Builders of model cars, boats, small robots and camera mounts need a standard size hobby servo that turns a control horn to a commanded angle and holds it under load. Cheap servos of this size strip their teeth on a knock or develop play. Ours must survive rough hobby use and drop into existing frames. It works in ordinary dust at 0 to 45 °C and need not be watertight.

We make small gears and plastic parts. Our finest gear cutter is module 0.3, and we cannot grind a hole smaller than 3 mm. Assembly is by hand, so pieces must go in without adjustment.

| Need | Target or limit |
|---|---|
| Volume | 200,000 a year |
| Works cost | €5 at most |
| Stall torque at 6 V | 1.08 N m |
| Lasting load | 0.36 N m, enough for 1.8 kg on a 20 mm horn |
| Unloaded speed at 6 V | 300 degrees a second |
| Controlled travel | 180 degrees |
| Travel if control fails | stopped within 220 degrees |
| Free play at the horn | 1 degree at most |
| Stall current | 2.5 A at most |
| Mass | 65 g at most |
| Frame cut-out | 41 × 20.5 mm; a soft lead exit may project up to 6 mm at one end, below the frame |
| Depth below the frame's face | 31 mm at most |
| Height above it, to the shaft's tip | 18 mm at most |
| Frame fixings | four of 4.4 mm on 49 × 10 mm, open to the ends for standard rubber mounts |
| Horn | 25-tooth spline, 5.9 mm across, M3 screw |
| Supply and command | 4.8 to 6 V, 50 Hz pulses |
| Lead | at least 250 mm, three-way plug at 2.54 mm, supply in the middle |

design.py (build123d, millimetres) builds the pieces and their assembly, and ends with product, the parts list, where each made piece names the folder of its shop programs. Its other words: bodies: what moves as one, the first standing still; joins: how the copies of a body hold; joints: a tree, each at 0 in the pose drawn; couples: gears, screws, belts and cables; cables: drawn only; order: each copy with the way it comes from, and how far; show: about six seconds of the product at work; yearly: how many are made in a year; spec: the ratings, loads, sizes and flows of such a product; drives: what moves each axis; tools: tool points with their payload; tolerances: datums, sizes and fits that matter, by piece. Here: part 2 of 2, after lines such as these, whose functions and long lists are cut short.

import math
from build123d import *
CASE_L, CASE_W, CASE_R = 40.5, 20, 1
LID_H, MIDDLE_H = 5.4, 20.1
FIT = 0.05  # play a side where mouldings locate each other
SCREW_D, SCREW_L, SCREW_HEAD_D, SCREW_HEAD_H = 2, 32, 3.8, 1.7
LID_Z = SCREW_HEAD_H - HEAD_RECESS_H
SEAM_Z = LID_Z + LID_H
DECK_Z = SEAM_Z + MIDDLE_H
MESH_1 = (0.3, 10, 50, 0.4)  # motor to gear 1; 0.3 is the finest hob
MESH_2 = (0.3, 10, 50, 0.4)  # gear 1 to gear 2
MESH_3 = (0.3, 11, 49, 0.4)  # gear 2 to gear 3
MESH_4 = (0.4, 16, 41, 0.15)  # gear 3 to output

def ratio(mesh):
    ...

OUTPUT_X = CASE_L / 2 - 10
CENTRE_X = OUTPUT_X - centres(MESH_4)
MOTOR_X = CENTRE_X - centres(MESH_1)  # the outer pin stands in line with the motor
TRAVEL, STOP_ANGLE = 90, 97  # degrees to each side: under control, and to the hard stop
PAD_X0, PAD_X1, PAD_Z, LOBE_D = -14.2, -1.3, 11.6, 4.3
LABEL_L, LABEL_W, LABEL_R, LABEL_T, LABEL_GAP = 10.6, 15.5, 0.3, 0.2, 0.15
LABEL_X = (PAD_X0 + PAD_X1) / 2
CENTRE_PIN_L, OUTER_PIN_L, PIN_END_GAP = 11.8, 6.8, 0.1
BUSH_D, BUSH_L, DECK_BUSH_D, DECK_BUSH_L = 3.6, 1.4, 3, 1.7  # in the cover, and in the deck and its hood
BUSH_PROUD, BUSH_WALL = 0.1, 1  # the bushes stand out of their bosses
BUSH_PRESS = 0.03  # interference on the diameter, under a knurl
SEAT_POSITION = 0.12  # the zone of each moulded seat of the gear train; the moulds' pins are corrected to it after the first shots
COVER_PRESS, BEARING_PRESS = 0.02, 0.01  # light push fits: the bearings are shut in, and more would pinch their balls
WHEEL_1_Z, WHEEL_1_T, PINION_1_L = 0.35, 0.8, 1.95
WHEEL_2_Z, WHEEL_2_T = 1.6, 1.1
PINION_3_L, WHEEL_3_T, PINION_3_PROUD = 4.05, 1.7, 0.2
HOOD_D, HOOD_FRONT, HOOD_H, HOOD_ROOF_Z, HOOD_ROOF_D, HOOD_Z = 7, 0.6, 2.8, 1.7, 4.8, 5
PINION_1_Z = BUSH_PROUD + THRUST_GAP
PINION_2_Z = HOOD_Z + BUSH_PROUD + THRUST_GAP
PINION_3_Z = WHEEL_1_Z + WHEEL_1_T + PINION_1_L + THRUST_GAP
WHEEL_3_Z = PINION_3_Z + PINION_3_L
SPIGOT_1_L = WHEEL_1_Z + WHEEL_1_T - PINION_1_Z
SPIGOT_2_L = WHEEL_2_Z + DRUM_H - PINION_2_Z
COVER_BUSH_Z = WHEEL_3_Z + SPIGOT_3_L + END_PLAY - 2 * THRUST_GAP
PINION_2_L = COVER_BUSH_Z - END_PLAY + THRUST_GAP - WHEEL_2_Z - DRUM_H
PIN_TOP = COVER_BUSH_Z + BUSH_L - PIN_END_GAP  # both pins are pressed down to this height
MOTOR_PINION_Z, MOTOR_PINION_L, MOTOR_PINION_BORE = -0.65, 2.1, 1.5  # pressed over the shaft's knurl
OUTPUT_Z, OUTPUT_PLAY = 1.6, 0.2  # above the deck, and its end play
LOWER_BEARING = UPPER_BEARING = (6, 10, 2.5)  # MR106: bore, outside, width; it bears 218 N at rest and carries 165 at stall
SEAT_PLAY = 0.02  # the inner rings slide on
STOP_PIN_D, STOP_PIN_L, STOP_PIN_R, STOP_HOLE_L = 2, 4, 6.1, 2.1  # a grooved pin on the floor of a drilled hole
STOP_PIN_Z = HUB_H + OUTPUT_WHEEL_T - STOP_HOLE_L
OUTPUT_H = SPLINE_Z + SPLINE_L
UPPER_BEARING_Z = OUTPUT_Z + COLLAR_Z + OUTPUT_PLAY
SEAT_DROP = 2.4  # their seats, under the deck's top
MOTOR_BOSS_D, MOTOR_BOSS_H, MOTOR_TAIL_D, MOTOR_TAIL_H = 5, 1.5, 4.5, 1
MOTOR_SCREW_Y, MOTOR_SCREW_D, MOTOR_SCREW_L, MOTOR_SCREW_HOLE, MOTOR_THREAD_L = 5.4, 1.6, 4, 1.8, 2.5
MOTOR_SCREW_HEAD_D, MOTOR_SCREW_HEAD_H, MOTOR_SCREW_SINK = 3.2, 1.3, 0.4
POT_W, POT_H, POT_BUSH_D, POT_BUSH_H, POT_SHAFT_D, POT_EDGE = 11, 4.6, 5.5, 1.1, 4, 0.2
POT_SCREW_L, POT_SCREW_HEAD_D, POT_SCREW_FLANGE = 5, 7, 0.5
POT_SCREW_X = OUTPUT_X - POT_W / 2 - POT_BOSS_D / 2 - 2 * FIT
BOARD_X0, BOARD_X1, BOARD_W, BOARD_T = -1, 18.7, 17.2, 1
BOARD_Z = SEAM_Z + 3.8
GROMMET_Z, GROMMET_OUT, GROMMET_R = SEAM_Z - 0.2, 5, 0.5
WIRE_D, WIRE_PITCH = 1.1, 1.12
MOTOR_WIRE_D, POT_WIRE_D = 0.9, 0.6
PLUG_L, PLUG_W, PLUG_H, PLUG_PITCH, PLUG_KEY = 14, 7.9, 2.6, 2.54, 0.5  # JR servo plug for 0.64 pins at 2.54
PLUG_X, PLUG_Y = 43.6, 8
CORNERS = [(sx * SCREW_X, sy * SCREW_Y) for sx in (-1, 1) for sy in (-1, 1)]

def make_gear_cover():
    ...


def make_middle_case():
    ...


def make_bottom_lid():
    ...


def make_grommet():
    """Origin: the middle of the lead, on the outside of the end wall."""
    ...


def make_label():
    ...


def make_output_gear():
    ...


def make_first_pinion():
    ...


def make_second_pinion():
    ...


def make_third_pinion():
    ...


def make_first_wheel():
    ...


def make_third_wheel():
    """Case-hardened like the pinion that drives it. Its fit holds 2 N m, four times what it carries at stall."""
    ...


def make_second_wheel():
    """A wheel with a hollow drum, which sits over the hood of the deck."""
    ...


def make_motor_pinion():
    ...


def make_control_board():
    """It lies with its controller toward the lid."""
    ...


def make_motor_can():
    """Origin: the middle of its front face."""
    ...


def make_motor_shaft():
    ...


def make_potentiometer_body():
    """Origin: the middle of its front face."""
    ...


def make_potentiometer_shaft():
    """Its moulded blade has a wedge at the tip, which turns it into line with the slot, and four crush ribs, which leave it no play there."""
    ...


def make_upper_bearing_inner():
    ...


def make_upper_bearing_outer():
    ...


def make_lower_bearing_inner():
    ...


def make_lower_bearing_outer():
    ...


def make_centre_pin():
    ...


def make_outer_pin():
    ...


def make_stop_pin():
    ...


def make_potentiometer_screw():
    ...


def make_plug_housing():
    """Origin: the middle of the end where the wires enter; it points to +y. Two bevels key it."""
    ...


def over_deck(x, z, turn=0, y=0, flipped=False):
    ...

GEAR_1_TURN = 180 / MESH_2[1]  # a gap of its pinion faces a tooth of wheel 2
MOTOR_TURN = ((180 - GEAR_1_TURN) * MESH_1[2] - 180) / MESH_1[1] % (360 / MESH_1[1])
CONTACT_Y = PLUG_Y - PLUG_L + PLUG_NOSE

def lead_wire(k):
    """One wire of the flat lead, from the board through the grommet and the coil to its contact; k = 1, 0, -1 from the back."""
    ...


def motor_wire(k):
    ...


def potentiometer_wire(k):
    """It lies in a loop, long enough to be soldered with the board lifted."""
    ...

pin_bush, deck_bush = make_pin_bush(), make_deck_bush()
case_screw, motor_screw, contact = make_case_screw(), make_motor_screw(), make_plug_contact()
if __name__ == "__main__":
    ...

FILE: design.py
    assembly = Compound(children=[
        Location((0, 0, SEAM_Z)) * make_middle_case(),  # Middle case-1
        over_deck(0, 0) * make_gear_cover(),  # Gear cover-1
        Location((0, 0, LID_Z)) * make_bottom_lid(),  # Bottom lid-1
        over_deck(LABEL_X, PAD_Z - LABEL_T) * make_label(),  # Label-1
        Location((CASE_L / 2, 0, GROMMET_Z)) * make_grommet(),  # Grommet-1
        *[Location((x, y, SCREW_HEAD_H), (180, 0, 0)) * case_screw for x, y in CORNERS],  # Case screw
        over_deck(OUTPUT_X, OUTPUT_Z) * make_output_gear(),  # Output gear-1
        over_deck(OUTPUT_X + STOP_PIN_R, OUTPUT_Z + STOP_PIN_Z) * make_stop_pin(),  # Stop pin-1
        over_deck(OUTPUT_X, UPPER_BEARING_Z) * make_upper_bearing_inner(),  # Upper bearing inner-1
        over_deck(OUTPUT_X, UPPER_BEARING_Z) * make_upper_bearing_outer(),  # Upper bearing outer-1
        over_deck(OUTPUT_X, OUTPUT_Z) * make_lower_bearing_inner(),  # Lower bearing inner-1
        over_deck(OUTPUT_X, OUTPUT_Z) * make_lower_bearing_outer(),  # Lower bearing outer-1
        over_deck(CENTRE_X, WHEEL_3_Z + WHEEL_3_T, flipped=True) * make_third_wheel(),  # Third wheel-1
        over_deck(CENTRE_X, PINION_3_Z) * make_third_pinion(),  # Third pinion-1
        over_deck(MOTOR_X, WHEEL_2_Z) * make_second_wheel(),  # Second wheel-1
        over_deck(MOTOR_X, PINION_2_Z + SPIGOT_2_L + PINION_2_L, flipped=True) * make_second_pinion(),  # Second pinion-1
        over_deck(CENTRE_X, WHEEL_1_Z, GEAR_1_TURN) * make_first_wheel(),  # First wheel-1
        over_deck(CENTRE_X, PINION_1_Z + SPIGOT_1_L + PINION_1_L, GEAR_1_TURN, flipped=True) * make_first_pinion(),  # First pinion-1
        over_deck(CENTRE_X, PIN_TOP - CENTRE_PIN_L) * make_centre_pin(),  # Centre pin-1
        over_deck(MOTOR_X, PIN_TOP - OUTER_PIN_L) * make_outer_pin(),  # Outer pin-1
        over_deck(CENTRE_X, BUSH_PROUD - DECK_BUSH_L) * deck_bush,  # Deck bush-1
        over_deck(MOTOR_X, HOOD_Z + BUSH_PROUD - DECK_BUSH_L) * deck_bush,  # Deck bush-2
        *[over_deck(x, COVER_BUSH_Z + BUSH_L, flipped=True) * pin_bush for x in (CENTRE_X, MOTOR_X)],  # Pin bush
        over_deck(MOTOR_X, -SEAT_DROP) * make_motor_can(),  # Motor can-1
        over_deck(MOTOR_X, -SEAT_DROP) * make_motor_shaft(),  # Motor shaft-1
        over_deck(MOTOR_X, MOTOR_PINION_Z + MOTOR_PINION_L, MOTOR_TURN, flipped=True) * make_motor_pinion(),  # Motor pinion-1
        *[over_deck(MOTOR_X, -MOTOR_SCREW_SINK, y=side * MOTOR_SCREW_Y) * motor_screw for side in (-1, 1)],  # Motor screw
        over_deck(OUTPUT_X, -SEAT_DROP) * make_potentiometer_body(),  # Potentiometer body-1
        over_deck(OUTPUT_X, -SEAT_DROP) * make_potentiometer_shaft(),  # Potentiometer shaft-1
        over_deck(POT_SCREW_X, -SEAT_DROP - POT_H, flipped=True) * make_potentiometer_screw(),  # Potentiometer screw-1
        Location((0, 0, BOARD_Z + BOARD_T), (180, 0, 0)) * make_control_board(),  # Control board-1
        Location((PLUG_X, PLUG_Y, PLUG_H / 2), (0, 0, 180)) * make_plug_housing(),  # Plug housing-1
        *[Location((PLUG_X + k * PLUG_PITCH, CONTACT_Y, PLUG_H / 2), (0, 0, 180)) * contact for k in (-1, 0, 1)],  # Plug contact
    ])

MOTOR = "brushed DC motor 17 x 22, 6 V, 14300 rpm, stall 6.8 mN m at 2 A, knurled shaft 1.5"
POTENTIOMETER = "servo potentiometer 11 mm, 5k linear, 220 deg, flatted acetal shaft 4 with crush ribs"
PLUG = "servo plug JR, 3-way, 2.54 mm, keyed, with crimp contacts, 3 A"
BEARING = "ball bearing MR106, 6 x 10 x 2.5"
FROM_ABOVE, FROM_BELOW = [0, 0, 1], [0, 0, -1]


def hinge(name, x, **more):
    return {"name": name, "type": "hinge", "on": "case", "moves": name, "at": [x, 0, DECK_Z], "axis": [0, 0, 1], **more}


def seat_at(x, z, d):
    """A moulded seat of the gear train, d across, whose place sets a centre distance."""
    return {"at": [x - d / 2, 0, z], "position": SEAT_POSITION}


def put(*copies, way=FROM_ABOVE, travel=20):
    return {"put": list(copies), "from": way, "travel": travel}


product = {
    "name": "Standard-size digital servo with metal gears",
    "yearly": 200000,
    "pieces": {
        "Gear cover": {"folder": "gear_cover", "material": "PBT-GF30", "finish": "black plastic"},
        "Middle case": {"folder": "middle_case", "material": "PBT-GF30", "finish": "black plastic"},
        "Bottom lid": {"folder": "bottom_lid", "material": "PBT-GF30", "finish": "black plastic"},
        "Label": {"folder": "label", "material": "PET", "finish": "black plastic"},
        "Grommet": {"folder": "grommet", "material": "TPE", "finish": "black rubber"},
        "Output gear": {"folder": "output_gear", "material": "steel 42CrMo4", "finish": "steel"},
        "Third wheel": {"folder": "third_wheel", "material": "case-hardening steel 16MnCr5", "finish": "steel"},
        "Third pinion": {"folder": "third_pinion", "material": "case-hardening steel 16MnCr5", "finish": "steel"},
        "Second wheel": {"folder": "second_wheel", "material": "brass C360", "finish": "brass"},
        "Second pinion": {"folder": "second_pinion", "material": "case-hardening steel 16MnCr5", "finish": "steel"},
        "First wheel": {"folder": "first_wheel", "material": "steel C45", "finish": "steel"},
        "First pinion": {"folder": "first_pinion", "material": "case-hardening steel 16MnCr5", "finish": "steel"},
        "Motor pinion": {"folder": "motor_pinion", "material": "brass C360", "finish": "brass"},
        "Pin bush": {"folder": "pin_bush", "material": "brass C360", "finish": "brass"},
        "Deck bush": {"folder": "deck_bush", "material": "brass C360", "finish": "brass"},
        "Control board": {"folder": "control_board", "material": "FR4", "finish": "green plastic"},
        "Motor can": {"bought": MOTOR, "material": "steel", "finish": "zinc steel", "grams": 16.5,
                      "threads": [{"male": False, "d": MOTOR_SCREW_D, "pitch": 0.35, "from": [0, y, 0], "to": [0, y, -MOTOR_THREAD_L]} for y in (-MOTOR_SCREW_Y, MOTOR_SCREW_Y)]},
        "Motor shaft": {"bought": MOTOR, "material": "steel", "finish": "steel", "grams": 0.4},
        "Potentiometer body": {"bought": POTENTIOMETER, "material": "PBT", "finish": "black plastic", "grams": 1.2},
        "Potentiometer shaft": {"bought": POTENTIOMETER, "material": "acetal (POM)", "finish": "black plastic", "grams": 0.2},
        "Upper bearing inner": {"bought": BEARING, "material": "bearing steel", "finish": "steel", "grams": 0.2},
        "Upper bearing outer": {"bought": BEARING, "material": "bearing steel", "finish": "steel", "grams": 0.4},
        "Lower bearing inner": {"bought": BEARING, "material": "bearing steel", "finish": "steel", "grams": 0.2},
        "Lower bearing outer": {"bought": BEARING, "material": "bearing steel", "finish": "steel", "grams": 0.4},
        "Centre pin": {"bought": "needle roller DIN 5402, 1.5 x 11.8, hardened and ground", "material": "bearing steel", "finish": "steel", "grams": 0.16},
        "Outer pin": {"bought": "needle roller DIN 5402, 1.5 x 6.8, hardened and ground", "material": "bearing steel", "finish": "steel", "grams": 0.09},
        "Stop pin": {"bought": "grooved pin 2 x 4, DIN 1473, stainless A1", "material": "stainless steel", "finish": "steel", "grams": 0.1},
        "Case screw": {"bought": f"TAPPING {SCREW_D}x{SCREW_L}"},
        "Motor screw": {"bought": "ISO7045 M1.6x4"},
        "Potentiometer screw": {"bought": "washer-head screw for plastics 2 x 5, cross recess", "material": "steel", "finish": "zinc steel", "grams": 0.3,
                                "threads": [{"male": True, "d": SCREW_D, "pitch": -0.9, "from": [0, 0, 0], "to": [0, 0, -POT_SCREW_L]}]},
        "Plug housing": {"bought": PLUG, "material": "PA6", "finish": "black plastic", "grams": 0.25},
        "Plug contact": {"bought": PLUG, "material": "phosphor bronze", "finish": "gold", "grams": 0.08},
    },
    "bodies": {
        "case": ["Middle case-1"],
        "output": ["Output gear-1", "Stop pin-1", "Upper bearing inner-1", "Lower bearing outer-1", "Potentiometer shaft-1"],
        "third gear": ["Third wheel-1", "Third pinion-1"],
        "second gear": ["Second wheel-1", "Second pinion-1"],
        "first gear": ["First wheel-1", "First pinion-1"],
        "rotor": ["Motor shaft-1", "Motor pinion-1"],
    },
    "joins": [
        ["First pinion-1", "First wheel-1", "press"], ["Second pinion-1", "Second wheel-1", "press"], ["Third pinion-1", "Third wheel-1", "press"],
        ["Motor pinion-1", "Motor shaft-1", "press"], ["Stop pin-1", "Output gear-1", "press"],
        ["Lower bearing outer-1", "Output gear-1", "press"], ["Upper bearing outer-1", "Gear cover-1", "press"],
        ["Deck bush-1", "Middle case-1", "press"], ["Deck bush-2", "Middle case-1", "press"],
        ["Centre pin-1", "Deck bush-1", "press"], ["Outer pin-1", "Deck bush-2", "press"],
        ["Pin bush-1", "Gear cover-1", "press"], ["Pin bush-2", "Gear cover-1", "press"], ["Label-1", "Gear cover-1", "glue"],
    ],
    "joints": [hinge("output", OUTPUT_X, range=[-TRAVEL, TRAVEL]), hinge("third gear", CENTRE_X), hinge("second gear", MOTOR_X),
               hinge("first gear", CENTRE_X), hinge("rotor", MOTOR_X)],
    "couples": [
        {"follows": "third gear", "drive": "output", "ratio": -ratio(MESH_4), "between": ["Third pinion-1", "Output gear-1"]},
        {"follows": "second gear", "drive": "third gear", "ratio": -ratio(MESH_3), "between": ["Second pinion-1", "Third wheel-1"]},
        {"follows": "first gear", "drive": "second gear", "ratio": -ratio(MESH_2), "between": ["First pinion-1", "Second wheel-1"]},
        {"follows": "rotor", "drive": "first gear", "ratio": -ratio(MESH_1), "between": ["Motor pinion-1", "First wheel-1"]},
    ],
    # Behind the lead's 0.1 ohm the motor stalls with 5.2 mN m at 4.8 V and 6.6 at 6 V; x 285 x 0.63, greased, gives 0.93 and 1.19 N m.
    # It is sold as 1.08, a third of it lasting. 14300 rpm / 285 gives 300 degrees a second. The hard stops lie at STOP_ANGLE.
    "drives": [{"joint": "output", "by": ["Motor can-1", "Motor shaft-1"], "rated": 0.36, "peak": 1.08, "speed": 300, "brake": False}],
    # The payload hangs from a 20 horn, which is sold loose; it is given at the tip of the spline
    "tools": [{"on": "Output gear-1", "at": [OUTPUT_X, 0, DECK_Z + OUTPUT_Z + OUTPUT_H], "payload_kg": 1.8}],
    # Rails: 4.8 to 6 V from the receiver, 2 A at stall, by the red and brown wires (26 AWG, 2.2 A) to the board's J1;
    #        3.3 V, 10 mA, from the board's regulator for the controller and the potentiometer.
    # Motor: the H-bridge Q1 to Q4 (4 A), by two red wires from M1.
    # Potentiometer: the controller's analogue input, by three wires from RV1.
    # Command: 50 Hz pulses by the orange wire. It has no brake, fan or stop button; pulling the plug stops it.
    "cables": [
        *[{"d": WIRE_D, "finish": f"{colour} plastic", "through": lead_wire(k)} for k, colour in ((1, "#dd7a35"), (0, "#a93524"), (-1, "#4a2a1c"))],
        *[{"d": MOTOR_WIRE_D, "finish": "red plastic", "through": motor_wire(k)} for k in (1, -1)],
        *[{"d": POT_WIRE_D, "finish": f"{colour} plastic", "through": potentiometer_wire(k)} for k, colour in ((1, "red"), (0, "yellow"), (-1, "black"))],
    ],
    "order": [
        {"put": ["Middle case-1"]},
        put("Deck bush-1", "Deck bush-2"),
        {"group": "first gear", "steps": [{"put": ["First wheel-1"]}, put("First pinion-1")]},
        put("@first gear", way=[0, -1, 0], travel=25),
        # The pins are greased and pressed in; they hold gear 1 while the case is turned over.
        put("Centre pin-1", "Outer pin-1"),
        {"group": "motor", "steps": [{"put": ["Motor can-1", "Motor shaft-1"]}, put("Motor pinion-1")]},
        put("@motor", way=FROM_BELOW, travel=30),
        put("Potentiometer body-1", "Potentiometer shaft-1", way=FROM_BELOW, travel=35),
        put("Potentiometer screw-1", way=FROM_BELOW, travel=30),
        put("Motor screw-1", "Motor screw-2"),
        {"group": "second gear", "steps": [{"put": ["Second wheel-1"]}, put("Second pinion-1")]},
        put("@second gear"),
        {"group": "output", "steps": [{"put": ["Output gear-1"]}, put("Stop pin-1"),
                                      put("Lower bearing inner-1", "Lower bearing outer-1", way=FROM_BELOW)]},
        # The nest backs the potentiometer while the output gear is pushed onto its greased blade.
        put("@output"),
        {"group": "third gear", "steps": [{"put": ["Third pinion-1"]}, put("Third wheel-1")]},
        put("@third gear"),
        # 0.1 g of white lithium grease, NLGI 2, goes on the teeth, the thrust faces and the open bearings; the train is turned to spread it.
        {"group": "cover", "steps": [{"put": ["Gear cover-1"]}, put("Pin bush-1", "Pin bush-2", way=FROM_BELOW),
                                     put("Upper bearing inner-1", "Upper bearing outer-1", way=FROM_BELOW)]},
        put("@cover", travel=25),
        put("Label-1"),
        put("Control board-1", way=FROM_BELOW),
        put("Grommet-1", way=FROM_BELOW),
        put("Bottom lid-1", way=FROM_BELOW),
        put(*[f"Case screw-{n}" for n in (1, 2, 3, 4)], way=FROM_BELOW, travel=38),
        put("Plug housing-1", "Plug contact-1", "Plug contact-2", "Plug contact-3"),
    ],
    "show": [{"move": {"output": TRAVEL}, "seconds": 1.2}, {"move": {"output": -TRAVEL}, "seconds": 2},
             {"move": {"output": TRAVEL / 2}, "seconds": 1.4}, {"move": {"output": -TRAVEL / 2}, "seconds": 0.8}, {"move": {"output": 0}, "seconds": 0.6}],
    "tolerances": {
        "Gear cover": {"features": [seat_at(OUTPUT_X, UPPER_BEARING_Z + UPPER_BEARING[2] / 2, UPPER_BEARING[1] - COVER_PRESS),
                                    *[seat_at(x, COVER_BUSH_Z + BUSH_L / 2, BUSH_D - BUSH_PRESS) for x in (CENTRE_X, MOTOR_X)]]},
        "Middle case": {"features": [seat_at(OUTPUT_X, MIDDLE_H + OUTPUT_Z + LOWER_BEARING[2] / 2, LOWER_BEARING[0] - SEAT_PLAY),
                                     *[seat_at(x, MIDDLE_H + z - DECK_BUSH_L / 2, DECK_BUSH_D - BUSH_PRESS) for x, z in ((CENTRE_X, 0), (MOTOR_X, HOOD_Z))],
                                     seat_at(MOTOR_X, MIDDLE_H - SEAT_DROP + MOTOR_BOSS_H / 2, MOTOR_BOSS_D + 2 * FIT)]},
    },
    "spec": {"grams": 55, "volts": 6, "mates": [["Output gear-1", "M3"]], "loads": [{"joint": "output", "newton_metres": 1.08}]},
}
